Our turning cells drill, tap and mill across the part on CNC lathes with BMT65 turrets, and we buy in every driven holder. We want our own straight driven tool holder, with the hand tools needed to change cutters.

1. Quantity: 600 a year. Works cost: 400 euros or less.
2. Fit our BMT65 station. Seen from the front, with y toward the keyway:
   - bore 65 mm, stepping to 61 mm at 46 mm behind the mounting face
   - four M12 threads on 70 mm (x) by 73 mm (y)
   - keyway 18 mm wide, 6 mm deep
   - hole for a 5 mm orienting pin at x −18, y 40
   - drive blade 16 mm wide, entering an end slot 8 mm deep at 106 mm behind the face.
3. Hold cutters with 2 to 20 mm shanks in the ER32 collets (ISO 15488) that we own. The closing parts must bear 135 N m of tightening.
4. Run 1:1 in both directions up to the turret's 6000 rpm. The turret gives at most 50 N m, near 1000 rpm.
5. Bear peaks of 3000 N drilling thrust and 1500 N side load at the front end.
6. Collet taper to run true within 0.01 mm.
7. Coolant arrives at 20 bar at x 38.5 and y either +20 or −20, depending on the lathe. Deliver at least 10 l/min in a jet that the operator can aim at the cutter, from 30 to 100 mm ahead of the front end. Leave a place for a second jet.
8. Reach no more than 70 mm ahead of the mounting face, with any collet fitted and the cutter left out.
9. Stay within a 120 mm square centred on the bore, including the aimed jet.
10. Mass 5 kg or less, since one person lifts it into the turret.
11. Work in coolant and chips without lubrication by the operator.

**Design reasoning**

**What the loads ask for**

The worst cutting case is 3000 N thrust with 1500 N side load and the turret's 50 N m. The nut takes its 135 N m while the spindle stands still.

Torsion is slight. At the weakest round section, 37 mm outside and 22 mm inside, it is 16 × 50,000 × 37 / π(37⁴ − 22⁴) = 6 MPa. The spindle is therefore settled by wear, stiffness and true running. Lengths below are measured from the mounting face, positive toward the cutter.

**Seventy millimetres of reach**

| Choice | Option | Result |
|---|---|---|
| Collet nut | Standard cap nut outside the nose | Bearings, seal and flange end at 46 mm. A nut about 22 mm long brings the front to 68 mm, and about 4 mm more on a collet at its full size: too long |
| | **Nut screwed into the nose** | Taper lies inside the front bearing; nut front at 60.2 mm at most |
| Front bearings | Three angular contact bearings | 12 mm more length gives 72 mm, and adds about 0.6 kg |
| | **Two, back to back** | Fits |
| Tail | No tail bearing | Front bearing carries about 2.4 kN of the side load |
| | **Needle bearing in the shank** | Pair carries 1500 × 109.5 / 68.75 = 2.4 kN, shared by its two bearings |
| Coolant | Through the spindle | Needs a rotary seal for 20 bar at 6000 rpm: too dear |
| | **Drilled block and aimed nozzle** | No moving seal under pressure |

The inside nut has a price: no standard ER32 cap nut fits this holder.

**Closing and releasing the collet**

Closing a collet by 1 mm takes 1/(2 tan 8°) + 1/(2 tan 30°) = 4.4 mm of nut travel. The floor behind the nut is set 0.8 mm behind the gauge plane, which leaves 1.1 mm of travel on a fully closed collet.

The nut is M40 × 1.5. At 135 N m and a friction of 0.15 it pushes with about 135,000 / (0.24 + 3.4 + 2.3) = 23 kN. A separate sliding ring carries the 30° seat. It can stand still with the collet while the nut turns, so the nut does not twist the collet. A crescent lip on the ring draws the collet out on release.

A hook wrench holds the nose in one of four half-round slots. Its tooth presses with 135 / 0.0295 = 4.6 kN, so the nose is case hardened too. A five-pronged wrench turns the nut; a 21 mm gap in its crown passes a 20 mm cutter.

**Spindle and bearings**

The pair is 40 × 62 × 12 mm, 25°, precision class P4. At 6000 rpm its mean diameter times speed is 51 × 6000 = 306,000, which suits grease. Two 1.5 mm spacers are ground together, and the outer one is left 0.008 mm shorter. That gives back preload which the journal fit and a clamped collet add.

A lock nut clamps the inner rings and a threaded cover clamps the outer rings. Drilling thrust goes through the front bearing, the outer spacer and the rear outer ring into the housing's shoulder. The tail slides in its needle bearing as the spindle warms.

The drive slot is cut into the spindle itself, which saves a separate driver and its fastening. Flank pressure peaks near 3 × 50,000 / (2 × 8 × 16.1²) = 36 MPa.

**Keeping coolant out at 15 m/s**

The front seal runs on 48 mm, so its lips see π × 0.048 × 100 = 15 m/s. I choose two opposed PTFE lips rated for 25 m/s dry. A 71 mm flange throws off chips and coolant ahead of it. The cover's rim runs in a groove in the flange's back with 0.5 mm gaps, and a 1.8 mm hole drains what passes.

**Block, shank and coolant**

The M12 heads set the block. Their 19 mm counterbores span 89 × 92 mm, and the block is 92 × 96 × 37 mm. The shank's O-ring is squeezed from 3 to 2.5 mm in the 61 mm step.

Two 45° drillings join the inlets, so either can feed the jet. The turret's face shuts the other. A cross drilling feeds a plugged M6 outlet for the second jet and passes 3.1 mm from the bearing bore.

The nozzle is a 12 mm ball with a bent tube of 3 mm bore. At 20 bar water leaves at about 63 m/s; with a flow coefficient of 0.6 that gives 7.1 mm² × 63 m/s × 0.6 = 16 l/min.

**Materials and processes at 600 a year**

A block cut from solid would start near 7.7 kg and lose most of it as chips. A casting needs only a pattern and a core, and the cost aim decides for it.

| Piece | Material | Process | What it asks |
|---|---|---|---|
| Housing | Ductile iron | Cored sand casting, machined, ground | Bearing bores that step down from the front; undercuts at ground shoulders |
| Spindle | 20MnCr5 | Turned, milled, case hardened, ground | Centres at both ends; thread reliefs |
| Slinger | Stainless 303 | Turned from tube | Open groove |
| Front cover | C45 | Turned, slotted, ground | Thread, pilot and seal seat in one chucking |
| Spacers | 100Cr6 | Turned, hardened, ground | Plain rings |
| Lock nut, collet nut | 42CrMo4 | Turned; lock nut cross drilled, collet nut notched and hardened | Square lock face; open notches |
| Sliding ring | 100Cr6 | Turned, milled, hardened, ground | Lip that a cutter can reach |
| Snap ring | Spring steel | Bent | Gap to close into |
| Key | C45 | Milled, hardened, ground | Stock on the flanks |
| Nozzle ball, tube | Stainless 304 | Turned; bent; brazed | Bend radius of two diameters |
| Outlet plug | 42CrMo4 | Turned, broached | Drilled socket |
| Rating plate | Aluminium 5052 | Laser cut, anodised | Round corners |
| Wrenches | 42CrMo4 | Laser cut, hardened; nut wrench also milled | Rounded roots |
| Grip | PVC | Moulded over the handle | Draft |

Bearings, seals, O-rings, screws, retaining ring, dowel and plate pins are bought.

**Building it from the tail**

Spindle diameters fall from 50 to 36 mm behind the nose, so everything slides on from the tail.

1. Press on the slinger. Slide on the cover with its seal and O-ring, then the first bearing, spacers, second bearing and lock nut.
2. Seal the cross drilling. Press the needle bearing into the housing and fit its retaining ring.
3. Slide the spindle set in from the front, screw the cover home and lock it.
4. Fit the rear seal, O-rings, dowel, key, nozzle, plug and plate.
5. Snap the sliding ring into the collet nut and screw it into the nose.

**Check against the brief**

| Need | Verdict |
|---|---|
| 1. Cost | Not costed; the 400 euros must be checked with quotes for 600 a year before release. Cast housing, slot cut in the spindle and outside coolant serve it |
| 2. Station | Met: 65 h6 shank, M12 on 70 × 73 mm, 17.98 mm key standing 5 mm into the 6 mm keyway, 5 mm pin at x −18, y 40, slot 8 mm deep at 106 mm. The slot is 16 E9, at least 0.03 mm wider than the blade; the land is 61 e8, at least 0.06 mm smaller than the 61 mm step |
| 3. Collets | Met for fit: ER32 seat, 22 mm bore behind it. Nut, nose and wrenches are designed for 135 N m, which a 400 N pull gives; to be tested. The wrenches' swing between neighbouring holders is not yet checked |
| 4. Drive | 1:1 met in both directions, since the blade turns the spindle itself; 50 N m gives 6 MPa in torsion and 36 MPa on the slot. Running at 6000 rpm to be tested for heat |
| 5. Cutting loads | Designed for 3000 and 1500 N; to be tested |
| 6. True running | To be tested |
| 7. Coolant | Flow estimated at 16 l/min, to be tested. Aim met: 26 to 114 mm ahead of the nose, where 30 to 100 mm is asked. Second outlet met |
| 8. Reach | Met: 60.2 mm of the 70 mm allowed, with a collet at its full size |
| 9. Square | Met: the tube, aimed outward, reaches 51.6 mm of the 60 mm allowed |
| 10. Mass | Met: about 4.7 kg of the 5 kg allowed, even with both wrenches, from the pieces' volumes |
| 11. Upkeep | Greased for life; sealing to be tested |

Need 3 sets the wrenches' length. A 400 N pull 178 mm out would give only 400 × 0.178 = 71 N m, so the hand must sit 135,000 / 400 = 338 mm from the centre. The nut wrench and the hook wrench that holds against it both end at 390 mm, which leaves room for the hand's width.

Their strength at 135 N m, by estimate:
- Nut wrench, handle beside the crown: 6 × 400 × 319 / (4 × 24²) = 332 MPa.
- Nut wrench, crown: with the load shared evenly by the prongs, each arm bends with about 23 N m, which gives 6 × 23,000 / (8 × 6.25²) = 442 MPa. The arm's curve and the prongs' offset bring this to about 750 MPa.
- Hook: the tooth's 4.6 kN acts 28 mm from the 14 × 6 mm section that bears on the nose, which gives 6 × 4600 × 28 / (6 × 14²) = 657 MPa, or about 750 MPa with the curve.

Both wrenches are therefore hardened to 42 HRC, where the steel yields above 1000 MPa. Still to be checked is their swing: the nut wrench must sweep 60° before it can be reset in the next notch, and whether neighbouring holders and their cutters allow that depends on the turret's layout.

Weak spots:
- A clamped collet swells the front journal. I estimate the preload at 210 N with the nut at 70 N m and 430 N at 135 N m, still to be tested. If the pair runs too hot, the outer spacer must be ground shorter.
- With a bearing rating near 14 kN, 3000 N of thrust alone gives about (14,000 / 2610)³ = 154 million turns, or 2600 h at 1000 rpm. With the side load's 2.4 kN on the pair as well, it is (1.62 × 14,000 / (0.67 × 2390 + 1.41 × 3000))³ = 59 million turns, or 980 h. The peaks are no steady duty; the life under your usual mix of cuts is still to be worked out.
- Tilted 14° inward, the tube clears the nose by 0.8 mm. It must be aimed with the spindle stopped. No stop keeps it from being tilted further and touching the nose, so this stays open: the ball needs a stop before release.
- The key's screw hole ends 2.25 mm from the bearing bore's undercut.

design.py (build123d, millimetres) builds the pieces and their assembly, and ends with product, the parts list, where each made piece names the folder of its shop programs. Its other words: bodies: what moves as one, the first standing still; joins: how the copies of a body hold; joints: a tree, each at 0 in the pose drawn; holds_by: the pair that keeps a setting, or hand, or load; flexible: thin and springy; stops: copies that meet at the end of a range; order: each copy with the way it comes from, and how far; show: about six seconds of the product at work; stands: false if it is held, hung or bolted down; mounted: what a wall, door or bench holds; comes_out: pulls right out; beside: lies by the product; hosted: borne by the machine named in part_of; part_of: the larger machine; yearly: how many are made in a year; spec: the ratings, loads, sizes and flows of such a product; turn: leaves its place by turning; tolerances: datums, sizes and fits that matter, by piece. Part 1 of 2:

FILE: design.py
"""BMT65 straight driven tool holder, ER32 with an internal nut, 1:1, and its two wrenches."""
from math import atan, cos, degrees, radians, sin, sqrt, tan

from build123d import *


# Places ending in _Z lie along the spindle, from the mounting face toward the nose.
# Housing: its shank, screws and key mate with a BMT65 turret station
BLOCK_W, BLOCK_H, BLOCK_T, BLOCK_CORNER, EDGE = 92, 96, 37, 6, 0.5
SHANK_D, SHANK_Z = 65, -42  # BMT65, h6; ground and left bright
LAND_D, LAND_Z = 60.92, -56  # 61 e8: clears the station's 61 inner step, in which the O-ring seals
CONE_D, CONE_Z, END_D, END_Z = 60, -60, 52, -74
GROOVE_D, GROOVE_W, GROOVE_Z, SHANK_CORD = 56, 4, -50.5, 3
BOLT_X, BOLT_Y, BOLT_HOLE, CBORE_D, CBORE_DEPTH = 70, 73, 13, 19, 15  # BMT65, M12
BOLTS = [(i * BOLT_X / 2, j * BOLT_Y / 2) for i, j in ((1, 1), (-1, 1), (-1, -1), (1, -1))]
KEY_W, KEY_L, KEY_T, KEY_PROUD, KEY_PLAY = 18, 17, 7, 5, 0.02  # BMT65 keyway
POCKET_L, POCKET_R, CBORE_CHAMFER = 17, 4, 0.2
POCKET_DEPTH, KEY_HEEL_GAP, KEY_ROOT_R = 4, 0.6, 0.5  # the key is stepped, which keeps its screw away from the bearing seat
KEY_SCREW_Z, KEY_THREAD = 5, 6
KEY_HOLE, KEY_SINK, KEY_CORE, KEY_TAP_DEPTH, KEY_DRILL_DEPTH = 6.6, 12, 5, 9, 10.5
DOWEL_AT, DOWEL_D, DOWEL_PROUD = (-18, 40), 5, 6
DOWEL_L, DOWEL_HOLE, DOWEL_DEPTH, DOWEL_DRILL, DOWEL_DRILL_DEPTH = 14, 4.98, 9, 4.8, 10
PLATE_W, PLATE_H, PLATE_T, PLATE_R, PLATE_Z = 27, 41, 0.5, 2, 18
RIVET_PITCH, RIVET_D, RIVET_L, RIVET_HOLE, RIVET_DEPTH = 36, 2, 5, 2.3, 6

# Bearings, seals and lock nut
MAIN_D, MAIN_OD, MAIN_B, MAIN_BALL, MAIN_BALLS = 40, 62, 12, 6.35, 19  # 7908 pair
SPACER_L, INNER_SPACER, OUTER_SPACER = 1.5, (40.1, 47), (55, 61.9)  # ground to bring the bearing stack to length
OUTER_SPACER_L = SPACER_L - 0.008  # gives back preload that the fit and a clamped collet add
SEAT_Z = 3  # the housing's shoulder
SHOULDER_Z = SEAT_Z + 2 * MAIN_B + SPACER_L
TAIL_D, TAIL_OD, NEEDLE_B, NEEDLE_Z, NEEDLE_D, NEEDLES = 37, 47, 20, -63, 2.5, 24  # NK 37/20
NEEDLE_SEAT, NEEDLE_MOUTH_Z, CLIP_Z = TAIL_OD - 0.02, -39, NEEDLE_Z + NEEDLE_B  # N6
CLIP_W, CLIP_T, CLIP_GAP, CLIP_GROOVE, CLIP_GROOVE_W = 2.3, 1.5, 6, 48.2, 1.6  # SB 47
CHAMBER_D, CHAMBER_Z, TUNNEL_D, RIB_D, RIB_Z = 56, -11, 48, 42, -66
UNDERCUT, UNDERCUT_W = 0.5, 1.6  # on the diameter, where a ground seat meets its shoulder
TRACK_D, TRACK_LEAD_D, FRONT_SEAL_OD, SEAL_B = 48, 44.5, 58, 7  # lead-in to ISO 6194
LOCK_THREAD, LOCK_PITCH, LOCK_OD, LOCK_L, LOCK_CHAMFER = 40, 1.5, 52, 10, 1
LOCK_HOLES, LOCK_HOLE_D, LOCK_HOLE_DEPTH = range(0, 360, 90), 4, 3
GRUB_ANGLES, GRUB_D, GRUB_L, GRUB_PITCH, GRUB_KEY = (45, 225), 5, 6, 0.8, 2.5
GRUB_TIP = 2.4, 1.2, 1.1  # brass: diameter, length outside and inside the screw

# Front cover
COVER_D, COVER_NECK, COVER_L, COVER_SUNK = 68, 66, 13, BLOCK_T - SHOULDER_Z
COVER_PITCH, COVER_RELIEF, COVER_LIP, COVER_CORD, COVER_GLAND = 1, 1.6, 3, 1.5, 1.2
PILOT_D, PILOT_L, BORE_LEAD = MAIN_OD - 0.03, 2.5, 0.6  # the cover is centred in the bearing bore
BORE_Z, COVER_SPIGOT = SHOULDER_Z + PILOT_L, PILOT_L + COVER_GLAND
SHIELD_GAP = 0.15  # to the inner ring: keeps the grease in, and at overhaul the cover pushes that ring off
RIM_BORE, RIM_D, RIM_L, MAZE_GAP = FRONT_SEAL_OD + BORE_LEAD, 61.6, 2, 0.5  # labyrinth: the rim runs in the slinger's groove
DRAIN_D, DRAIN_AT, DRAIN_ANGLE = 1.8, 11, 220  # empties the room between labyrinth and seal
SPANNER_W, SPANNER_DEPTH, SPANNER_R = 6, 2, 1.5  # two opposed slots
KEEPER_Z, KEEPER_D, KEEPER_L, KEEPER_PITCH, KEEPER_KEY = 33.5, 4, 10, 0.7, 2  # locks the cover's thread
KEEPER_TIP = 1.9, 0.9, 1  # brass

# Spindle
DRIVE_Z, DRIVE_D, DRIVE_CHAMFER, STEP_Z = -106, 36, 3, -86
SLOT_W, SLOT_DEPTH, SLOT_R = 16.05, 8, 0.5  # 16 E9: takes the turret's 16 drive blade with clearance
THREAD_Z, RELIEF_D, RELIEF_W, RELIEF_Z, UNDERCUT_D = -9, 37.8, 2.5, 1.5, MAIN_D - UNDERCUT
JOURNAL_D = MAIN_D + 0.002  # js4, paired with the bearings' bores to this grip
JOURNAL_LIMITS = MAIN_D - 0.0035, MAIN_D + 0.0035  # js4
CENTRE_ANGLE, TAIL_CENTRE_D, NOSE_CENTRE_D, CENTRE_DRILL, CENTRE_DEPTH = 60, 5.3, 41, 2.5, 6  # grinding centres
SLINGER_D, SLINGER_T, SLINGER_Z, SLINGER_CHAMFER = 71, 4, 42, 0.8
SLINGER_BORE, SLINGER_GRIP = 50, 0.06  # H7/s6 on a ground seat
NOSE_D, NOSE_Z, FLUTES, FLUTE_D, FLUTE_START = 59, 56.5, 4, 6.5, 45
COLLAR_Z = SLINGER_Z + SLINGER_T
ER_MOUTH, ER_TAPER, ER_CONE, MOUTH_Z = 32, 8, 30, 42  # ER32 collet seat, ISO 15488
FLOOR_Z = MOUTH_Z - 0.8  # cut back, so that the nut has travel left on a fully closed collet
TOOL_BORE, TOOL_BORE_Z = 22, -10  # room for the cutter's shank
TAPER_Z = MOUTH_Z - (ER_MOUTH - TOOL_BORE) / 2 / tan(radians(ER_TAPER))
LEAD_IN, RELIEF_OVER = 1.5, 0.4  # ramps for seals and rings; inside thread reliefs, over the thread

# Collet nut and its sliding ring, from the nut's rear face
NUT_THREAD, NUT_PITCH, NUT_L, NUT_BORE, NUT_Z = 40, 1.5, 13.5, 28, 41.5
NOTCHES, NOTCH_W, NOTCH_DEPTH = 6, 7, 2
RING_D, RING_PLAY, RING_BACK, RING_FRONT, RING_LAND = 35.2, 0.1, 0.1, 7.5, 0.7
LIP_D, LIP_OFFSET, LIP_ENDS, LIP_CUT = 32.8, 1, 8, 1.4  # a crescent that the ER32 collet's 33 head clicks past
LIP_FRONT, CAVITY_D, CAVITY_W = 1.3, 33.4, 1.1  # free in the ER32 collet's groove over 1 mm of closure
SEAT_D = NUT_BORE + 2 * (RING_FRONT - RING_LAND - LIP_FRONT - CAVITY_W) * tan(radians(ER_CONE))
WIRE_D, WIRE_AT, RING_GROOVE, NUT_GROOVE = 0.8, 4, (33.5, 0.9), (36.3, 1.1)  # diameter, width
WIRE_R, WIRE_ARC = (NUT_GROOVE[0] - WIRE_D) / 2, 345  # sunk past its middle in the nut, so that a pull locks it

# Coolant
NOZZLE_AT, BALL_Z, BALL_D = (38.5, 20), 34.5, 12
BALL_PLAY, BALL_FLAT, BALL_BACK, BALL_BORE, TUBE_SEAT, TUBE_SUNK = 0.04, 5.2, 5.6, 3.5, 5.1, 1
BALL_RING, BALL_CORD, BALL_GLAND_D, BALL_GLAND_Z = 8, 1.5, 11, BALL_Z - 5  # the O-ring under the ball
TUBE_D, TUBE_WALL, TUBE_ROOT, TUBE_BEND, TUBE_R, TUBE_TIP = 5, 1, 12, 35, 10, 7.5
CLAMP_REACH, CLAMP_ANGLE, CLAMP_THREAD = 9.4, -80, 5
CLAMP_SINK, CLAMP_CORE, CLAMP_TAP_DEPTH, CLAMP_DRILL_DEPTH = 7.3, 4.2, 11.5, 14
CLAMP_AT = (NOZZLE_AT[0] + CLAMP_REACH * cos(radians(CLAMP_ANGLE)), NOZZLE_AT[1] + CLAMP_REACH * sin(radians(CLAMP_ANGLE)))
PLUG_AT, PLUG_D, PLUG_BODY, PLUG_NECK_D, PLUG_NECK, PLUG_HEAD_D, PLUG_L, PLUG_CHAMFER = (0, -41.5), 10, 10, 5, 2, 7, 16, 0.8
PLUG_THREAD, PLUG_STUD, PLUG_RELIEF, PLUG_TAP_DEPTH, PLUG_HEX, PLUG_SOCKET = 6, 11, 4.6, 13, 3, 2.5
PASSAGE_D, INLET_D, INLET_DEPTH, INLET_RING, INLET_CORD = 5, 8.8, 1.15, 6, 1.5  # the recess grips its O-ring
INLETS = [NOZZLE_AT, (NOZZLE_AT[0], -NOZZLE_AT[1])]  # either feeds both outlets, and the turret's face shuts the other
CROSS_D, CROSS_Z, CROSS_PLUG_D, CROSS_PLUG_L, CROSS_PLUG_SUNK, CROSS_TAP_DEPTH = 4.2, 15, 5, 5, 1.5, 9.5
SPOT_FACE_D, SPOT_FACE_DEPTH = 6, 1.8
VEE_APEX = Vector(NOZZLE_AT[0], 0, INLET_DEPTH + NOZZLE_AT[1])
CROSS_ENTRY = Axis(Line((*PLUG_AT, CROSS_Z), (*INLETS[1], CROSS_Z))).intersect(Plane.YZ.offset(BLOCK_W / 2))
CROSS_DRILLINGS = [*[(Vector(*at, INLET_DEPTH), VEE_APEX) for at in INLETS], (CROSS_ENTRY, Vector(*PLUG_AT, CROSS_Z))]

# Hook wrench, sized to the nose; the nose's centre is its origin
HOOK_T, HOOK_ANGLE, HOOK_TOOTH_W, HOOK_TOOTH_L, HOOK_TOOTH_R, HOOK_TIP_R, HOOK_CORNER = 6, 150, 6, 2.8, 2.5, 39.5, 1
HOOK_CROWN, HOOK_NAPE, HOOK_HEEL = (4, 41.5), (37, 28), 32
HOOK_LOW, HOOK_HIGH, HOOK_NECK, HOOK_END = -7, 14, 70, 390  # puts the hand 338 from the centre, as does the nut wrench
GRIP_FROM, GRIP_WALL, GRIP_R, GRIP_DRAFT = 249, 1.5, 2.4, 1

# Nut wrench, sized to the nut; the nut's centre is its origin
CROWN_D, CROWN_BORE, CROWN_GAP, CROWN_T, PRONG_W = 37.5, 25, 21, 8, 6.5
PRONG_ANGLES = [k * 360 / NOTCHES for k in range(-2, 3)]
HANDLE_L, HANDLE_W, HANDLE_T, HANDLE_BLEND, HANG_HOLE = 378, 24, 4, 6, 6
WAVES, WAVE_L, WAVE_DEPTH = 4, 28, 1.2
PANEL_AT, PANEL_L, PANEL_W, PANEL_DEPTH = 58, 40, 13, 0.4

SPINDLE_TURN, NUT_TURN, COVER_TURN, HOOK_AT, WRENCH_AT = 5, 45, 50, (-206, -92), (-178, -125)
NOZZLE_TURN = 180 + degrees(atan(NOZZLE_AT[1] / NOZZLE_AT[0]))
WRENCH_LIFT = CROWN_T / 2 + NOTCH_DEPTH
WRENCH_TILT = degrees(atan((WRENCH_LIFT - HANDLE_T / 2) / (HANDLE_L + HANDLE_W / 2 - CROWN_D / 2)))

UP = (Align.CENTER, Align.CENTER, Align.MIN)
DOWN = (Align.CENTER, Align.CENTER, Align.MAX)


def turned(*outline):
    """A solid of revolution about Z from (diameter, z) corners."""
    with BuildPart() as solid:
        with BuildSketch(Plane.XZ):
            with BuildLine():
                Polyline(*[(d / 2, z) for d, z in outline], close=True)
            make_face()
        revolve(axis=Axis.Z)
    return solid.part


def ring(bore, outside, z, length):
    return turned((bore, z), (outside, z), (outside, z + length), (bore, z + length))


def drilled(d, depth):
    """A blind hole down from z = 0, with the drill's point."""
    return turned((0, 0), (d, 0), (d, -depth), (0, -depth - d / 2 / tan(radians(59))))


def radially(d, z, angles):
    """Places on a diameter that look outward."""
    return Locations(*[Rot(Z=a) * Pos(d / 2, 0, z) * Rot(Y=90) for a in angles])


def facing(start, end):
    """The place at start from which a hole runs down to end."""
    return Plane(start, z_dir=start - end).location


def centre_depth(d):
    return d / 2 / tan(radians(CENTRE_ANGLE / 2))


def block_outline():
    with BuildSketch() as outline:
        Rectangle(BLOCK_W, BLOCK_H)
        chamfer(outline.vertices(), BLOCK_CORNER)
    return outline.sketch


def make_housing():
    front = Plane.XY.offset(BLOCK_T)
    top = Plane.ZX.offset(BLOCK_H / 2)
    side = Plane.ZY.offset(BLOCK_W / 2)
    with BuildPart() as housing:
        extrude(block_outline(), BLOCK_T)
        chamfer(housing.edges().group_by(Axis.Z)[-1], EDGE)
        add(turned((0, 0), (SHANK_D, 0), (SHANK_D, SHANK_Z), (LAND_D, SHANK_Z - 2 * LEAD_IN), (LAND_D, LAND_Z),
                   (CONE_D, CONE_Z), (END_D, END_Z), (0, END_Z)))
        add(ring(GROOVE_D, SHANK_D, GROOVE_Z - GROOVE_W / 2, GROOVE_W), mode=Mode.SUBTRACT)
        # cover thread, bearing seats and seal seat
        add(turned((0, BLOCK_T), (COVER_D + 2 * EDGE, BLOCK_T), (COVER_D, BLOCK_T - EDGE), (COVER_D, BORE_Z), (MAIN_OD + BORE_LEAD, BORE_Z),
                   (MAIN_OD, BORE_Z - EDGE), (MAIN_OD, SEAT_Z), (CHAMBER_D, SEAT_Z), (CHAMBER_D, CHAMBER_Z),
                   (TUNNEL_D, CHAMBER_Z), (TUNNEL_D, NEEDLE_MOUTH_Z + LEAD_IN), (NEEDLE_SEAT, NEEDLE_MOUTH_Z),
                   (NEEDLE_SEAT, NEEDLE_Z), (RIB_D, NEEDLE_Z), (RIB_D, RIB_Z), (TAIL_OD, RIB_Z),
                   (TAIL_OD, RIB_Z - SEAL_B), (TUNNEL_D, END_Z), (0, END_Z)), mode=Mode.SUBTRACT)
        add(ring(MAIN_OD, COVER_D + RELIEF_OVER, BORE_Z, COVER_RELIEF), mode=Mode.SUBTRACT)
        for d, z in ((SHANK_D - UNDERCUT, -UNDERCUT_W), (MAIN_OD, SEAT_Z), (NEEDLE_SEAT, NEEDLE_Z)):
            add(ring(d, d + UNDERCUT, z, UNDERCUT_W), mode=Mode.SUBTRACT)
        add(ring(RIB_D, CLIP_GROOVE, CLIP_Z, CLIP_GROOVE_W), mode=Mode.SUBTRACT)
        with Locations(front):
            with Locations(*BOLTS):
                CounterBoreHole(BOLT_HOLE / 2, CBORE_D / 2, CBORE_DEPTH)
                CounterSinkHole(CBORE_D / 2, CBORE_D / 2 + CBORE_CHAMFER, CBORE_DEPTH, 90)
            with Locations(NOZZLE_AT):  # coolant drillings
                Hole(PASSAGE_D / 2)
            with Locations(PLUG_AT):
                add(drilled(PASSAGE_D, BLOCK_T - CROSS_Z + PASSAGE_D / 2), mode=Mode.SUBTRACT)
                CounterBoreHole(PLUG_THREAD / 2, INLET_D / 2, INLET_DEPTH, PLUG_TAP_DEPTH)
            with Locations(CLAMP_AT):  # the head nips the ball, then seats in the countersink
                CounterSinkHole(CLAMP_THREAD / 2, CLAMP_SINK / 2, CLAMP_TAP_DEPTH, 90)
                add(drilled(CLAMP_CORE, CLAMP_DRILL_DEPTH), mode=Mode.SUBTRACT)
        with Locations((*NOZZLE_AT, BALL_Z)):
            Sphere(BALL_D / 2, mode=Mode.SUBTRACT)
            Cylinder(BALL_D / 2, BALL_D, align=UP, mode=Mode.SUBTRACT)
        with Locations((*NOZZLE_AT, BALL_GLAND_Z)):
            Cylinder(BALL_GLAND_D / 2, BALL_D, align=UP, mode=Mode.SUBTRACT)
        with Locations(*INLETS):
            Cylinder(INLET_D / 2, INLET_DEPTH, align=UP, mode=Mode.SUBTRACT)
        with Locations(Pos(INLETS[1]) * Rot(X=180)):
            add(drilled(PASSAGE_D, CROSS_Z + PASSAGE_D / 2), mode=Mode.SUBTRACT)
        for start, end in CROSS_DRILLINGS:
            add(facing(start, end) * drilled(CROSS_D, (end - start).length), mode=Mode.SUBTRACT)
        with Locations(facing(*CROSS_DRILLINGS[-1])):
            CounterBoreHole(CROSS_PLUG_D / 2, SPOT_FACE_D / 2, SPOT_FACE_DEPTH, CROSS_TAP_DEPTH)
        with Locations(Pos(DOWEL_AT) * Rot(X=180)):
            Hole(DOWEL_HOLE / 2, DOWEL_DEPTH)
            add(drilled(DOWEL_DRILL, DOWEL_DRILL_DEPTH), mode=Mode.SUBTRACT)
        with BuildSketch(top):
            RectangleRounded(2 * POCKET_L, KEY_W, POCKET_R)
        extrude(amount=-POCKET_DEPTH, mode=Mode.SUBTRACT)
        chamfer(housing.edges().group_by(Axis.Y)[-1].filter_by_position(Axis.X, -KEY_W, KEY_W).filter_by_position(Axis.Z, 1, POCKET_L + 1), EDGE)
        with Locations(top * Pos(KEY_SCREW_Z, 0, -POCKET_DEPTH)):  # flat-bottomed over the bearing seat
            Hole(KEY_THREAD / 2, KEY_TAP_DEPTH)
            Hole(KEY_CORE / 2, KEY_DRILL_DEPTH)
        with Locations(side * Pos(PLATE_Z, 0)), GridLocations(0, RIVET_PITCH, 1, 2):
            add(drilled(RIVET_D, RIVET_DEPTH), mode=Mode.SUBTRACT)
        with radially(BLOCK_W, KEEPER_Z, [0]):
            Hole(KEEPER_D / 2, BLOCK_W / 2)
    return housing.part


def make_spindle():
    seat = SLINGER_BORE + SLINGER_GRIP
    with BuildPart() as spindle:
        add(turned((0, DRIVE_Z), (DRIVE_D - DRIVE_CHAMFER, DRIVE_Z), (DRIVE_D, DRIVE_Z + DRIVE_CHAMFER), (DRIVE_D, STEP_Z),
                   (TAIL_D, STEP_Z + LEAD_IN), (TAIL_D, THREAD_Z), (LOCK_THREAD, THREAD_Z + LEAD_IN), (LOCK_THREAD, SEAT_Z),
                   (JOURNAL_D, SEAT_Z), (JOURNAL_D, SHOULDER_Z), (TRACK_LEAD_D, SHOULDER_Z), (TRACK_D, SHOULDER_Z + COVER_LIP),
                   (TRACK_D, SLINGER_Z - LEAD_IN), (seat, SLINGER_Z), (seat, COLLAR_Z), (NOSE_D, COLLAR_Z),
                   (NOSE_D, NOSE_Z), (0, NOSE_Z)))
        chamfer(spindle.edges().filter_by(GeomType.CIRCLE).group_by(SortBy.RADIUS)[-1], EDGE)
        fillet(spindle.edges().sort_by_distance((0, seat / 2, COLLAR_Z))[0], EDGE)
        add(ring(RELIEF_D, TRACK_D, RELIEF_Z, RELIEF_W), mode=Mode.SUBTRACT)
        add(ring(UNDERCUT_D, TRACK_D, SHOULDER_Z - RELIEF_W, RELIEF_W), mode=Mode.SUBTRACT)
        # ER32 seat; the nut's thread is inside, where ISO 15488 has it outside
        add(turned((0, MOUTH_Z), (ER_MOUTH, MOUTH_Z), (TOOL_BORE, TAPER_Z), (0, TAPER_Z)), mode=Mode.SUBTRACT)
        add(ring(0, NUT_THREAD, FLOOR_Z, NOSE_Z - FLOOR_Z), mode=Mode.SUBTRACT)
        add(ring(ER_MOUTH, NUT_THREAD + RELIEF_OVER, FLOOR_Z, RELIEF_W), mode=Mode.SUBTRACT)
        add(turned((0, NOSE_Z), (NOSE_CENTRE_D, NOSE_Z), (0, NOSE_Z - centre_depth(NOSE_CENTRE_D))), mode=Mode.SUBTRACT)
        with Locations((0, 0, NOSE_Z)):
            add(drilled(TOOL_BORE, NOSE_Z - TOOL_BORE_Z), mode=Mode.SUBTRACT)
            with PolarLocations(NOSE_D / 2, FLUTES, FLUTE_START):
                Hole(FLUTE_D / 2)
        with BuildSketch(Plane.YZ), Locations((0, DRIVE_Z)):
            RectangleRounded(SLOT_W, 2 * SLOT_DEPTH, SLOT_R)
        extrude(amount=DRIVE_D, both=True, mode=Mode.SUBTRACT)
        with Locations(Pos(Z=DRIVE_Z + SLOT_DEPTH) * Rot(X=180)):
            CounterSinkHole(CENTRE_DRILL / 2, TAIL_CENTRE_D / 2, CENTRE_DEPTH, CENTRE_ANGLE)
            add(drilled(CENTRE_DRILL, CENTRE_DEPTH), mode=Mode.SUBTRACT)
    return spindle.part


def make_slinger():
    with BuildPart() as slinger:
        Cylinder(SLINGER_D / 2, SLINGER_T, align=UP)
        chamfer(slinger.edges().sort_by(Axis.Z)[-1], SLINGER_CHAMFER)
        Hole(SLINGER_BORE / 2)
        chamfer(slinger.edges().group_by(Axis.Z)[-1].sort_by(SortBy.RADIUS)[0], EDGE)
        add(ring(RIM_BORE - 2 * MAZE_GAP, RIM_D + 2 * MAZE_GAP, 0, RIM_L), mode=Mode.SUBTRACT)
    return slinger.part


def cover_bore():
    """Shield, seal seat and rim, from the rear."""
    return [(TRACK_LEAD_D + 2 * MAZE_GAP, SHIELD_GAP), (TRACK_D + 2 * MAZE_GAP, COVER_LIP), (FRONT_SEAL_OD, COVER_LIP),
            (FRONT_SEAL_OD, COVER_LIP + SEAL_B), (RIM_BORE, COVER_LIP + SEAL_B + EDGE), (RIM_BORE, COVER_L + RIM_L)]


def make_front_cover():
    floor = COVER_NECK / 2 - SPANNER_DEPTH
    with BuildPart() as cover:
        with Locations((0, 0, COVER_SPIGOT)):
            Cylinder(COVER_D / 2, COVER_SUNK - COVER_SPIGOT, align=UP)
            chamfer(cover.edges().filter_by(GeomType.CIRCLE), EDGE)
            Cylinder(COVER_NECK / 2, COVER_L - COVER_SPIGOT, align=UP)
        Cylinder(PILOT_D / 2, COVER_SPIGOT, align=UP)  # clamps the outer rings
        Cylinder(RIM_D / 2, COVER_L + RIM_L, align=UP)
        add(turned((0, 0), (CHAMBER_D, 0), (CHAMBER_D, SHIELD_GAP), *cover_bore(), (0, COVER_L + RIM_L)), mode=Mode.SUBTRACT)
        with radially(COVER_NECK, DRAIN_AT, [DRAIN_ANGLE]):
            Hole(DRAIN_D / 2, COVER_NECK / 2)
        with BuildSketch(*[Plane(side, z_dir=side, x_dir=(0, 0, 1)) for side in ((floor, 0), (-floor, 0))]), Locations((COVER_SUNK - SPANNER_R, 0)):
            RectangleRounded(COVER_L, SPANNER_W, SPANNER_R, align=(Align.MIN, Align.CENTER))
        extrude(amount=2 * SPANNER_DEPTH, mode=Mode.SUBTRACT)
    return cover.part


def make_inner_spacer():
    return ring(*INNER_SPACER, 0, SPACER_L)


def make_outer_spacer():
    return ring(*OUTER_SPACER, 0, OUTER_SPACER_L)


def make_lock_nut():
    with BuildPart() as nut:
        Cylinder(LOCK_OD / 2, LOCK_L, align=DOWN)
        chamfer(nut.edges().sort_by(Axis.Z)[-1], LOCK_CHAMFER)
        Hole(LOCK_THREAD / 2)
        with radially(LOCK_OD, -LOCK_L / 2, LOCK_HOLES):
            add(drilled(LOCK_HOLE_D, LOCK_HOLE_DEPTH), mode=Mode.SUBTRACT)
        with radially(LOCK_OD, -LOCK_L / 2, GRUB_ANGLES):
            Hole(GRUB_D / 2, LOCK_OD / 2)
    return nut.part


def make_collet_nut():
    with BuildPart() as nut:
        Cylinder(NUT_THREAD / 2, NUT_L, align=UP)
        chamfer(nut.edges().filter_by(GeomType.CIRCLE), 2 * EDGE)
        Hole(NUT_BORE / 2)
        Cylinder((RING_D + RING_PLAY) / 2, RING_FRONT, align=UP, mode=Mode.SUBTRACT)
        chamfer(nut.edges().group_by(Axis.Z)[0].sort_by(SortBy.RADIUS)[0], EDGE)  # closes the snap ring on its way in
        with Locations((0, 0, WIRE_AT)):
            Cylinder(NUT_GROOVE[0] / 2, NUT_GROOVE[1], mode=Mode.SUBTRACT)
        with Locations((0, 0, NUT_L)), PolarLocations(NUT_BORE / 2, NOTCHES):
            Box(NUT_THREAD / 2, NOTCH_W, NOTCH_DEPTH, align=DOWN, mode=Mode.SUBTRACT)
    return nut.part


def make_sliding_ring():
    with BuildPart() as slider:
        add(turned((0, RING_BACK), (RING_D, RING_BACK), (RING_D, RING_FRONT - EDGE), (RING_D - 2 * EDGE, RING_FRONT),
                   (NUT_BORE, RING_FRONT), (NUT_BORE, RING_FRONT - RING_LAND), (SEAT_D, LIP_FRONT + CAVITY_W),
                   (CAVITY_D, LIP_FRONT + CAVITY_W), (CAVITY_D, LIP_FRONT), (0, LIP_FRONT)))
        with Locations((LIP_OFFSET, 0)):
            Cylinder(LIP_D / 2, LIP_CUT, align=UP, mode=Mode.SUBTRACT)
        with Locations((LIP_ENDS + RING_D / 2, 0)):
            Box(RING_D, RING_D, LIP_CUT, align=UP, mode=Mode.SUBTRACT)
        add(ring(RING_GROOVE[0], NUT_THREAD, WIRE_AT - RING_GROOVE[1] / 2, RING_GROOVE[1]), mode=Mode.SUBTRACT)
    return slider.part


def make_snap_ring():
    with BuildPart() as wire:
        with BuildSketch(Plane.XZ), Locations((WIRE_R, 0)):
            Circle(WIRE_D / 2)
        revolve(axis=Axis.Z, revolution_arc=WIRE_ARC)
    return wire.part


def make_locating_key():
    with BuildPart() as key:
        with Locations((KEY_L / 2 - KEY_PROUD - KEY_SCREW_Z, 0)):
            Box(KEY_L, KEY_W - KEY_PLAY, KEY_T, align=DOWN)
        chamfer(key.edges().filter_by(Axis.Z), EDGE)
        with Locations((KEY_L / 2 - KEY_SCREW_Z - KEY_HEEL_GAP, 0, -POCKET_DEPTH)):
            Box(KEY_L, KEY_W, KEY_T, align=DOWN, mode=Mode.SUBTRACT)
        fillet(key.edges().filter_by(Axis.Y).sort_by_distance((-KEY_SCREW_Z, 0, -POCKET_DEPTH))[0], KEY_ROOT_R)
        CounterSinkHole(KEY_HOLE / 2, KEY_SINK / 2, counter_sink_angle=90)
    return key.part


def make_nozzle_ball():
    with BuildPart() as ball:
        Sphere((BALL_D - BALL_PLAY) / 2)
        with Locations((0, 0, -BALL_BACK)):
            Box(BALL_D, BALL_D, BALL_BACK + BALL_FLAT, align=UP, mode=Mode.INTERSECT)
        Hole(BALL_BORE / 2)
        with Locations((0, 0, -TUBE_SUNK)):
            Cylinder(TUBE_SEAT / 2, BALL_D, align=UP, mode=Mode.SUBTRACT)
    return ball.part


def make_coolant_tube():
    with BuildPart() as tube:
        with BuildLine(Plane.XZ):
            root = Line((0, 0), (0, TUBE_ROOT))
            bend = JernArc(root @ 1, root % 1, TUBE_R, -TUBE_BEND)
            Line(bend @ 1, bend @ 1 + (bend % 1) * TUBE_TIP)
        with BuildSketch():
            Circle(TUBE_D / 2)
            Circle(TUBE_D / 2 - TUBE_WALL, mode=Mode.SUBTRACT)
        sweep()
    return tube.part


def make_outlet_plug():
    with BuildPart() as plug:
        Cylinder(PLUG_D / 2, PLUG_BODY, align=UP)
        chamfer(plug.edges().sort_by(Axis.Z)[-1], PLUG_CHAMFER)
        Cylinder(PLUG_HEAD_D / 2, PLUG_L, align=UP)
        Cylinder(PLUG_THREAD / 2, PLUG_STUD, align=DOWN)
        ends = plug.edges().sort_by(Axis.Z)
        chamfer([ends[0], ends[-1]], PLUG_CHAMFER)
        add(ring(PLUG_NECK_D, PLUG_D, PLUG_BODY, PLUG_NECK), mode=Mode.SUBTRACT)
        add(ring(PLUG_RELIEF, PLUG_D, -PLUG_NECK, PLUG_NECK), mode=Mode.SUBTRACT)
        with Locations((0, 0, PLUG_L)):
            add(drilled(PLUG_HEX, PLUG_SOCKET + EDGE), mode=Mode.SUBTRACT)
        with BuildSketch(Plane.XY.offset(PLUG_L)):
            RegularPolygon(PLUG_HEX / 2, 6, major_radius=False)
        extrude(amount=-PLUG_SOCKET, mode=Mode.SUBTRACT)
    return plug.part


def make_rating_plate():
    with BuildPart() as plate:
        with BuildSketch():
            RectangleRounded(PLATE_W, PLATE_H, PLATE_R)
            with GridLocations(0, RIVET_PITCH, 1, 2):
                Circle(RIVET_HOLE / 2, mode=Mode.SUBTRACT)
        extrude(amount=PLATE_T)
    return plate.part


def make_hook_wrench():
    end_r = (HOOK_HIGH - HOOK_LOW) / 2
    tip = Vector(HOOK_TIP_R, HOOK_TOOTH_W / 2).rotate(Axis.Z, HOOK_ANGLE)
    inside = Vector(0, HOOK_TOOTH_W / 2).rotate(Axis.Z, HOOK_ANGLE)
    with BuildPart() as wrench:
        with BuildSketch() as blank:
            with BuildLine():
                ThreePointArc(tip, HOOK_CROWN, HOOK_NAPE)
                TangentArc((HOOK_NECK, HOOK_HIGH), HOOK_NAPE, tangent=(-1, 0))
                Line((HOOK_NECK, HOOK_HIGH), (HOOK_END - end_r, HOOK_HIGH))
                TangentArc((HOOK_END - end_r, HOOK_HIGH), (HOOK_END - end_r, HOOK_LOW), tangent=(1, 0))
                Polyline((HOOK_END - end_r, HOOK_LOW), (HOOK_HEEL, HOOK_LOW), (NOSE_D / 2, 0), inside, tip)
            make_face()
            Circle(NOSE_D / 2, mode=Mode.SUBTRACT)
            with PolarLocations(NOSE_D / 2, 1, HOOK_ANGLE):
                Rectangle(2 * HOOK_TOOTH_L, HOOK_TOOTH_W)
            fillet(blank.vertices().sort_by_distance((0, 0))[:2], HOOK_TOOTH_R)
            fillet([blank.vertices().sort_by_distance(at)[0] for at in (tip, (HOOK_HEEL, HOOK_LOW))], HOOK_CORNER)
        extrude(amount=HOOK_T / 2, both=True)
    return wrench.part


def make_wrench_grip():
    width, length = HOOK_HIGH - HOOK_LOW + 2 * GRIP_WALL, HOOK_END + GRIP_WALL - GRIP_FROM
    with BuildPart() as grip:
        with BuildSketch(), Locations((GRIP_FROM, (HOOK_HIGH + HOOK_LOW) / 2)):
            SlotOverall(length, width, align=(Align.MIN, Align.CENTER))
            Rectangle(width, width, align=(Align.MIN, Align.CENTER))
        extrude(amount=HOOK_T / 2 + GRIP_WALL, taper=GRIP_DRAFT)
        fillet(grip.edges().group_by(Axis.Z)[-1].sort_by(Axis.X)[1:], GRIP_R)
        mirror(about=Plane.XY)
        add(make_hook_wrench(), mode=Mode.SUBTRACT)
    return grip.part


def nut_wrench_outline():
    half, start = HANDLE_W / 2, HANDLE_L - WAVES * WAVE_L
    flank = [Vector(r, PRONG_W / 2).rotate(Axis.Z, PRONG_ANGLES[-1]) for r in (NUT_BORE / 4, CROWN_D)]
    with BuildSketch() as outline:
        with BuildLine():
            side = Line((0, half), (start, half))
            for k in range(2 * WAVES):
                side = TangentArc(side @ 1, (start + (2 * k + 1) * WAVE_L / 4, half - WAVE_DEPTH / 2), tangent=side % 1)
            TangentArc(side @ 1, (HANDLE_L, half), tangent=side % 1)
            mirror(about=Plane.XZ)
            TangentArc((HANDLE_L, half), (HANDLE_L, -half), tangent=(1, 0))
            Line((0, half), (0, -half))
        make_face()
        Circle(CROWN_D / 2)
        fillet(outline.vertices().sort_by_distance((CROWN_D / 2, 0))[:2], HANDLE_BLEND)
        Circle(CROWN_BORE / 2, mode=Mode.SUBTRACT)
        Rectangle(CROWN_D, CROWN_GAP, align=(Align.MAX, Align.CENTER), mode=Mode.SUBTRACT)  # passes a 20 mm cutter
        Polygon(*flank, *[(p.X, -p.Y) for p in flank[::-1]], align=None, mode=Mode.SUBTRACT)
    return outline.sketch


def make_nut_wrench():
    with BuildPart() as wrench:
        Box(2 * HANDLE_L + HANDLE_W, CROWN_D, HANDLE_T)
        Cylinder(CROWN_D / 2, CROWN_T)
        with BuildSketch():
            with Locations(*[Rot(Z=a) for a in PRONG_ANGLES]):
                Rectangle(CROWN_D, PRONG_W, align=(Align.MIN, Align.CENTER))
            Circle(CROWN_D / 2, mode=Mode.INTERSECT)
        extrude(amount=WRENCH_LIFT, both=True)
        extrude(nut_wrench_outline(), WRENCH_LIFT, both=True, mode=Mode.INTERSECT)
        with Locations((HANDLE_L, 0)):
            Hole(HANG_HOLE / 2)
        with BuildSketch(Plane.XY.offset(HANDLE_T / 2)), Locations((PANEL_AT, 0)):
            SlotOverall(PANEL_L, PANEL_W)
        extrude(amount=-PANEL_DEPTH, mode=Mode.SUBTRACT)
    return wrench.part


# Bought parts
SUNK_HEAD = 2.24  # ISO 10642: head over thread diameter


def socket_screw(d, length, head, key):
    """A screw under the (diameter, z) corners of its head, with a hexagon socket."""
    top = head[-1][1]
    with BuildPart() as screw:
        add(turned((0, -length), (d - 1.2, -length), (d, 0.6 - length), *head, (0, top)))
        with BuildSketch(Plane.XY.offset(top)):
            RegularPolygon(key / 2, 6, major_radius=False)
        extrude(amount=-0.66 * key, mode=Mode.SUBTRACT)
    return screw.part


def make_mounting_screw():
    return socket_screw(12, 35, [(12, 0), (18, 0), (18, 10.8), (15.8, 12)], 10)


def make_sunk_screw(d, length, key):
    return socket_screw(d, length, [(d, (1 - SUNK_HEAD) * d / 2), (SUNK_HEAD * d, 0)], key)


def make_passage_plug():
    return socket_screw(CROSS_PLUG_D, CROSS_PLUG_L, [(CROSS_PLUG_D, 0)], 2.5)


def make_tipped_screw(d, length, key, tip, out, sunk):
    with BuildPart() as screw:
        with Locations((0, 0, length)):
            add(socket_screw(d, length - out, [(d, -0.4), (d - 0.8, 0)], key))
        Cylinder(tip / 2, out + sunk, align=UP, mode=Mode.SUBTRACT)
    return screw.part


def make_brass_tip(d, out, sunk):
    with BuildPart() as tip:
        Cylinder(d / 2, out + sunk, align=UP)
        chamfer(tip.edges().sort_by(Axis.Z)[0], 0.08 * d)
    return tip.part


def make_main_outer_ring():
    pitch = (MAIN_D + MAIN_OD) / 2
    back, front = pitch + 0.4 * MAIN_BALL, pitch + 0.94 * MAIN_BALL
    with BuildPart() as outer:
        add(turned((back, 0), (MAIN_OD, 0), (MAIN_OD, MAIN_B), (front, MAIN_B), (front, MAIN_B / 2), (back, MAIN_B / 2)))
        chamfer(outer.edges().filter_by(GeomType.CIRCLE).group_by(SortBy.RADIUS)[-1], 0.6)
        with Locations((0, 0, MAIN_B / 2)):
            Torus(pitch / 2, 0.52 * MAIN_BALL, mode=Mode.SUBTRACT)
    return outer.part


def make_main_inner_ring():
    pitch = (MAIN_D + MAIN_OD) / 2
    with BuildPart() as inner:
        add(ring(MAIN_D, pitch - 0.6 * MAIN_BALL, 0, MAIN_B))
        chamfer(inner.edges().filter_by(GeomType.CIRCLE).group_by(SortBy.RADIUS)[0], 0.6)
        with Locations((0, 0, MAIN_B / 2)), PolarLocations(pitch / 2, MAIN_BALLS):
            Sphere(MAIN_BALL / 2)
    return inner.part


def make_needle_ring():
    with BuildPart() as outer:
        add(ring(TAIL_D + NEEDLE_D, TAIL_OD, 0, NEEDLE_B))
        chamfer(outer.edges().filter_by(GeomType.CIRCLE).group_by(SortBy.RADIUS)[-1], EDGE)
        add(ring(TAIL_D, TAIL_D + 2 * NEEDLE_D, 2, NEEDLE_B - 4), mode=Mode.SUBTRACT)
    return outer.part


def make_needles():
    pitch = TAIL_D + NEEDLE_D
    with BuildPart() as cage:
        add(ring(pitch - 1, pitch + 1, 2.1, NEEDLE_B - 4.2))
        with Locations((0, 0, NEEDLE_B / 2)), PolarLocations(pitch / 2, NEEDLES):
            Cylinder(NEEDLE_D / 2 - 0.01, NEEDLE_B - 7)
    return cage.part


def make_shaft_seal(d, outside):
    """The air side lies on z = 0, the lip toward -z."""
    return turned((d + 2.5, 0), (outside - 1, 0), (outside, -0.7), (outside, 0.7 - SEAL_B), (outside - 1, -SEAL_B),
                  (outside - 3, -SEAL_B), (outside - 3, -2), (d + 4, -2), (d + 4.5, -6.5), (d + 3, -6.5), (d, -5), (d + 2.5, -2))


def make_front_seal():
    """One springless lip faces the grease, the other the coolant."""
    half = [(TRACK_D, 1.2), (TRACK_D + 1.2, 0.8), (TRACK_D + 3.5, 2.7), (TRACK_D + 3.5, 0), (FRONT_SEAL_OD - 1, 0), (FRONT_SEAL_OD, 0.7)]
    return turned((TRACK_D + 2.6, SEAL_B / 2), *half, *[(d, SEAL_B - z) for d, z in half[::-1]])


def make_o_ring(bore, cord):
    with BuildPart() as o_ring:
        Torus((bore + cord) / 2, cord / 2)
    return o_ring.part


def make_retaining_ring():
    with BuildPart() as clip:
        add(ring(CLIP_GROOVE - 2 * CLIP_W, CLIP_GROOVE, 0, CLIP_T))
        with Locations((CLIP_GROOVE / 2, 0)):
            Box(CLIP_GROOVE / 2, CLIP_GAP, CLIP_T, align=UP, mode=Mode.SUBTRACT)
    return clip.part


def make_dowel_pin():
    with BuildPart() as pin:
        Cylinder(DOWEL_D / 2, DOWEL_L, align=UP)
        chamfer(pin.edges().filter_by(GeomType.CIRCLE), EDGE)
    return pin.part


def make_plate_rivet():
    with BuildPart() as rivet:
        with BuildSketch(Plane.XZ):
            with BuildLine():
                TangentArc((0, 1.2), (1.75, 0), tangent=(1, 0))
                Polyline((1.75, 0), (0, 0), (0, 1.2))
            make_face()
        revolve(axis=Axis.Z)
        Cylinder(RIVET_D / 2, RIVET_L, align=DOWN)
    return rivet.part

if __name__ == "__main__":
    holder = Pos(Z=BLOCK_H / 2) * Plane.YZ.location
    shaft = holder * Rot(Z=SPINDLE_TURN)
    nut = holder * Pos(Z=NUT_Z) * Rot(Z=NUT_TURN)
    nozzle = holder * Pos(*NOZZLE_AT, BALL_Z) * Rot(Z=NOZZLE_TURN)
    keeper = holder * Pos(COVER_D / 2, 0, KEEPER_Z) * Rot(Y=90)
    key = Pos(KEY_SCREW_Z, 0, BLOCK_H)
    plate = Pos(PLATE_Z, -BLOCK_W / 2, BLOCK_H / 2) * Rot(X=90)
    back_to_back = [holder * Pos(Z=SHOULDER_Z - MAIN_B), holder * Pos(Z=SEAT_Z + MAIN_B) * Rot(X=180)]
    grubs = [shaft * Rot(Z=a) * Pos(LOCK_THREAD / 2, 0, SEAT_Z - LOCK_L / 2) * Rot(Y=90) for a in GRUB_ANGLES]
    clamp_z = BALL_Z + (BALL_D - BALL_PLAY) / sqrt(2) - CLAMP_REACH + SUNK_HEAD * CLAMP_THREAD / 2  # the head's cone bears on the ball
    hook = Pos(*HOOK_AT, HOOK_T / 2 + GRIP_WALL)
    lying = Pos(WRENCH_AT) * Rot(Y=WRENCH_TILT) * Pos(-CROWN_D / 2, 0, WRENCH_LIFT)
    outer, inner, bolt, rivet = make_main_outer_ring(), make_main_inner_ring(), make_mounting_screw(), make_plate_rivet()
    grub, grub_tip = make_tipped_screw(GRUB_D, GRUB_L, GRUB_KEY, *GRUB_TIP), make_brass_tip(*GRUB_TIP)
    inlet = make_o_ring(INLET_RING, INLET_CORD)
    assembly = Compound(children=[
        holder * make_housing(),  # Housing-1
        shaft * make_spindle(),  # Spindle-1
        shaft * Pos(Z=SLINGER_Z) * make_slinger(),  # Slinger-1
        holder * Pos(Z=SHOULDER_Z) * Rot(Z=COVER_TURN) * make_front_cover(),  # Front cover-1
        keeper * make_tipped_screw(KEEPER_D, KEEPER_L, KEEPER_KEY, *KEEPER_TIP),  # Keeper screw-1
        keeper * make_brass_tip(*KEEPER_TIP),  # Keeper tip-1
        holder * Pos(Z=BORE_Z + COVER_GLAND / 2) * make_o_ring(MAIN_OD, COVER_CORD),  # Cover O-ring-1
        holder * Pos(Z=SHOULDER_Z + COVER_LIP) * make_front_seal(),  # Front seal-1
        *[place * outer for place in back_to_back],  # Main bearing outer ring
        *[place * inner for place in back_to_back],  # Main bearing inner ring
        shaft * Pos(Z=SEAT_Z + MAIN_B) * make_inner_spacer(),  # Inner spacer-1
        holder * Pos(Z=SEAT_Z + MAIN_B) * make_outer_spacer(),  # Outer spacer-1
        shaft * Pos(Z=SEAT_Z) * make_lock_nut(),  # Lock nut-1
        *[place * grub for place in grubs],  # Set screw
        *[place * grub_tip for place in grubs],  # Set screw tip
        holder * Pos(Z=NEEDLE_Z) * make_needle_ring(),  # Tail bearing ring-1
        holder * Pos(Z=NEEDLE_Z) * make_needles(),  # Tail bearing needles-1
        holder * Pos(Z=CLIP_Z) * make_retaining_ring(),  # Retaining ring-1
        holder * Pos(Z=RIB_Z - SEAL_B) * Rot(X=180) * make_shaft_seal(TAIL_D, TAIL_OD),  # Rear seal-1
        holder * Pos(Z=GROOVE_Z) * make_o_ring(GROOVE_D, SHANK_CORD),  # Shank O-ring-1
        nut * make_collet_nut(),  # Collet nut-1
        nut * make_sliding_ring(),  # Sliding ring-1
        nut * Pos(Z=WIRE_AT) * make_snap_ring(),  # Snap ring-1
        key * make_locating_key(),  # Locating key-1
        key * Pos(Z=(SUNK_HEAD * KEY_THREAD - KEY_SINK) / 2) * make_sunk_screw(KEY_THREAD, 12, 4),  # Key screw-1
        holder * Pos(*DOWEL_AT, -DOWEL_PROUD) * make_dowel_pin(),  # Dowel pin-1
        *[holder * Pos(x, y, BLOCK_T - CBORE_DEPTH) * bolt for x, y in BOLTS],  # Mounting screw
        holder * Pos(*NOZZLE_AT, BALL_GLAND_Z + 0.4 * BALL_CORD) * make_o_ring(BALL_RING, BALL_CORD),  # Ball O-ring-1
        nozzle * make_nozzle_ball(),  # Nozzle ball-1
        nozzle * Pos(Z=-TUBE_SUNK) * make_coolant_tube(),  # Coolant tube-1
        holder * Pos(*CLAMP_AT, clamp_z) * make_sunk_screw(CLAMP_THREAD, 12, 3),  # Nozzle screw-1
        holder * Pos(*PLUG_AT, BLOCK_T) * make_outlet_plug(),  # Outlet plug-1
        holder * Pos(*PLUG_AT, BLOCK_T - INLET_DEPTH / 2) * inlet,  # Plug O-ring-1
        *[holder * Pos(x, y, INLET_DEPTH - INLET_CORD / 2) * inlet for x, y in INLETS],  # Inlet O-ring
        holder * facing(*CROSS_DRILLINGS[-1]) * Pos(Z=-CROSS_PLUG_SUNK) * make_passage_plug(),  # Passage plug-1
        plate * make_rating_plate(),  # Rating plate-1
        *[plate * Pos(0, side * RIVET_PITCH / 2, PLATE_T) * rivet for side in (1, -1)],  # Plate rivet
        hook * make_hook_wrench(),  # Hook wrench-1
        hook * make_wrench_grip(),  # Wrench grip-1
        lying * make_nut_wrench(),  # Nut wrench-1
    ])


def made(folder, material, finish, *threads):
    """A made piece; each thread is (male, diameter, pitch, from z, to z)."""
    listed = [{"male": male, "d": d, "pitch": pitch, "from": [0, 0, a], "to": [0, 0, b]} for male, d, pitch, a, b in threads]
    return {"folder": folder, "material": material, "finish": finish} | ({"threads": listed} if listed else {})


def brass_tipped(screw, tip, d, length, pitch, key, out, grams):
    """The two pieces of a bought set screw with a brass tip."""
    unit = {"bought": f"set screw with brass tip M{d} x {length}, socket {key}"}
    thread = {"male": True, "d": d, "pitch": pitch, "from": [0, 0, out], "to": [0, 0, length]}
    return {screw: unit | {"material": "steel, 45H", "finish": BLACK, "grams": grams[0], "threads": [thread]},
            tip: unit | {"material": "brass", "finish": "brass", "grams": grams[1]}}


def put(way, travel, *copies):
    return {"put": list(copies), "from": way, "travel": travel}


FRONT, REAR, ABOVE, NEAR, FAR = [1, 0, 0], [-1, 0, 0], [0, 0, 1], [0, -1, 0], [0, 1, 0]
CASE_STEEL, ALLOY_STEEL, BLACK = "case-hardening steel 20MnCr5", "alloy steel 42CrMo4", "blackened steel"
MAIN_BEARING = {"bought": "angular contact bearing 7908, 40 x 62 x 12, 25 deg, P4, matched pair", "material": "bearing steel 100Cr6", "finish": "ground steel"}
TAIL_BEARING = {"bought": "needle bearing NK 37/20, 37 x 47 x 20", "material": "bearing steel 100Cr6", "finish": "ground steel"}
CENTRE = BLOCK_H / 2
BALL_CENTRE = [BALL_Z, NOZZLE_AT[0], CENTRE + NOZZLE_AT[1]]
JET_OUT = TUBE_R * (1 - cos(radians(TUBE_BEND))) + (TUBE_TIP - 1) * sin(radians(TUBE_BEND))
JET = [BALL_Z - TUBE_SUNK + TUBE_ROOT + TUBE_R * sin(radians(TUBE_BEND)) + (TUBE_TIP - 1) * cos(radians(TUBE_BEND)),
       BALL_CENTRE[1] + JET_OUT * cos(radians(NOZZLE_TURN)), BALL_CENTRE[2] + JET_OUT * sin(radians(NOZZLE_TURN))]
NUT_IN, NUT_OUT = [360 * (z - NUT_Z) / NUT_PITCH for z in (FLOOR_Z, NOSE_Z)]
CROSS_WAY = (CROSS_ENTRY - Vector(*PLUG_AT, CROSS_Z)).normalized()
MOUNTING_SCREWS = [f"Mounting screw-{k + 1}" for k in range(len(BOLTS))]

product = {
    "name": "BMT65 straight driven tool holder, ER32 internal nut, with two wrenches",
    "yearly": 600,
    "part_of": "CNC lathe turret",
    "pieces": {
        # the housing's shank, rear face and bearing seats are masked and stay bright; one finish is named
        "Housing": made("housing", "ductile iron", BLACK, (False, COVER_D, COVER_PITCH, BORE_Z + COVER_RELIEF, BLOCK_T)),
        "Spindle": made("spindle", CASE_STEEL, "ground steel", (True, LOCK_THREAD, LOCK_PITCH, THREAD_Z, RELIEF_Z),
                        (False, NUT_THREAD, NUT_PITCH, MOUTH_Z + RELIEF_W, NOSE_Z)),
        "Slinger": made("slinger", "stainless steel 303", "stainless steel"),
        "Front cover": made("front_cover", "steel C45", BLACK, (True, COVER_D, COVER_PITCH, COVER_SPIGOT, COVER_SUNK)),
        "Inner spacer": made("inner_spacer", "bearing steel 100Cr6", "ground steel"),
        "Outer spacer": made("outer_spacer", "bearing steel 100Cr6", "ground steel"),
        "Lock nut": made("lock_nut", ALLOY_STEEL, BLACK, (False, LOCK_THREAD, LOCK_PITCH, -LOCK_L, 0)),
        "Collet nut": made("collet_nut", ALLOY_STEEL, BLACK, (True, NUT_THREAD, NUT_PITCH, 0, NUT_L)),
        "Sliding ring": made("sliding_ring", "bearing steel 100Cr6", BLACK),
        "Snap ring": made("snap_ring", "spring steel", "steel, oiled") | {"flexible": True},
        "Locating key": made("locating_key", "steel C45", BLACK),
        "Nozzle ball": made("nozzle_ball", "stainless steel 304", "stainless steel"),
        "Coolant tube": made("coolant_tube", "stainless steel 304", "stainless steel"),
        "Outlet plug": made("outlet_plug", ALLOY_STEEL, BLACK, (True, PLUG_THREAD, 1, -PLUG_STUD, -PLUG_NECK)),
        "Rating plate": made("rating_plate", "aluminium 5052-H32", "#2f5f9e anodised aluminium"),
        "Hook wrench": made("hook_wrench", ALLOY_STEEL, BLACK),
        "Wrench grip": made("wrench_grip", "PVC", "#f03c46 plastic"),
        "Nut wrench": made("nut_wrench", ALLOY_STEEL, BLACK),
        "Main bearing outer ring": MAIN_BEARING | {"grams": 52},
        "Main bearing inner ring": MAIN_BEARING | {"grams": 58},
        "Tail bearing ring": TAIL_BEARING | {"grams": 58},
        "Tail bearing needles": TAIL_BEARING | {"grams": 19},
        "Front seal": {"bought": "rotary shaft seal 48 x 58 x 7, FKM case, two opposed PTFE lips, 25 m/s dry", "material": "rubber FKM", "finish": "black rubber", "grams": 14},
        "Rear seal": {"bought": "rotary shaft seal 37 x 47 x 7, type A, FKM", "material": "rubber FKM", "finish": "black rubber", "grams": 9},
        "Cover O-ring": {"bought": "ORING 62x1.5", "material": "rubber NBR"},
        "Shank O-ring": {"bought": "ORING 56x3", "material": "rubber NBR"},
        "Inlet O-ring": {"bought": "ORING 6x1.5", "material": "rubber NBR"},
        "Ball O-ring": {"bought": "ORING 8x1.5", "material": "rubber NBR"},
        "Plug O-ring": {"bought": "ORING 6x1.5", "material": "rubber NBR"},
        "Retaining ring": {"bought": "snap ring for bores SB 47, 2.3 x 1.5, groove 48.2 x 1.6", "material": "spring steel", "finish": BLACK, "grams": 3.7, "flexible": True},
        **brass_tipped("Keeper screw", "Keeper tip", KEEPER_D, KEEPER_L, KEEPER_PITCH, KEEPER_KEY, KEEPER_TIP[1], (0.61, 0.046)),
        **brass_tipped("Set screw", "Set screw tip", GRUB_D, GRUB_L, GRUB_PITCH, GRUB_KEY, GRUB_TIP[1], (0.47, 0.088)),
        "Passage plug": {"bought": "ISO4026 M5x5", "finish": BLACK},
        "Mounting screw": {"bought": "ISO4762 M12x35", "finish": BLACK, "hosted": True},
        "Key screw": {"bought": "ISO10642 M6x12", "finish": BLACK},
        "Nozzle screw": {"bought": "ISO10642 M5x12", "finish": BLACK},
        "Dowel pin": {"bought": "ISO2338 5x14"},
        "Plate rivet": {"bought": "grooved pin 2 x 5, round head, steel, ISO 8746", "material": "mild steel", "finish": "zinc steel", "grams": 0.18},
    },
    "bodies": {
        "frame": ["Housing-1"],
        "spindle": ["Spindle-1", "Slinger-1", "Main bearing inner ring-1", "Main bearing inner ring-2", "Inner spacer-1",
                    "Lock nut-1", "Set screw-1", "Set screw-2", "Set screw tip-1", "Set screw tip-2",
                    "Tail bearing needles-1"],
        "nut": ["Collet nut-1", "Snap ring-1"],
        "ring": ["Sliding ring-1"],
        "nozzle": ["Nozzle ball-1", "Coolant tube-1"],
    },
    "joins": [
        ["Slinger-1", "Spindle-1", "press"],
        ["Main bearing inner ring-1", "Spindle-1", "press"],
        ["Main bearing inner ring-2", "Spindle-1", "press"],
        ["Tail bearing ring-1", "Housing-1", "press"],
        ["Front seal-1", "Front cover-1", "press"],  # both seals are drawn without their rubber's oversize
        ["Rear seal-1", "Housing-1", "press"],
        ["Inlet O-ring-1", "Housing-1", "press"],  # both are only pushed in with grease, until the turret squeezes them
        ["Inlet O-ring-2", "Housing-1", "press"],
        ["Dowel pin-1", "Housing-1", "press"],
        ["Plate rivet-1", "Housing-1", "press"],  # both hold by their ridges, and are drawn plain
        ["Plate rivet-2", "Housing-1", "press"],
        ["Coolant tube-1", "Nozzle ball-1", "braze"],
        ["Wrench grip-1", "Hook wrench-1", "overmould"],
    ],
    "joints": [
        {"name": "spin", "type": "hinge", "on": "frame", "moves": "spindle", "at": [SEAT_Z + MAIN_B, 0, CENTRE], "axis": FRONT},
        {"name": "clamp", "type": "screw", "on": "spindle", "moves": "nut", "at": [NUT_Z, 0, CENTRE], "axis": FRONT,
         "pitch": NUT_PITCH, "range": [NUT_IN, NUT_OUT], "comes_out": True},
        {"name": "slip", "type": "hinge", "on": "nut", "moves": "ring", "at": [NUT_Z + WIRE_AT, 0, CENTRE], "axis": FRONT},
        {"name": "aim", "type": "ball", "on": "frame", "moves": "nozzle", "at": BALL_CENTRE, "axis": FRONT,
         "range": {"tilt": [-14, 14], "lean": [-14, 14], "turn": [-180, 180]}, "holds_by": ["Nozzle screw-1", "Nozzle ball-1"]},
    ],
    "stops": [{"joint": "clamp", "at": NUT_IN, "between": ["Collet nut-1", "Spindle-1"]}],  # when empty; a collet stops the nut 1.1 to 5.5 mm sooner
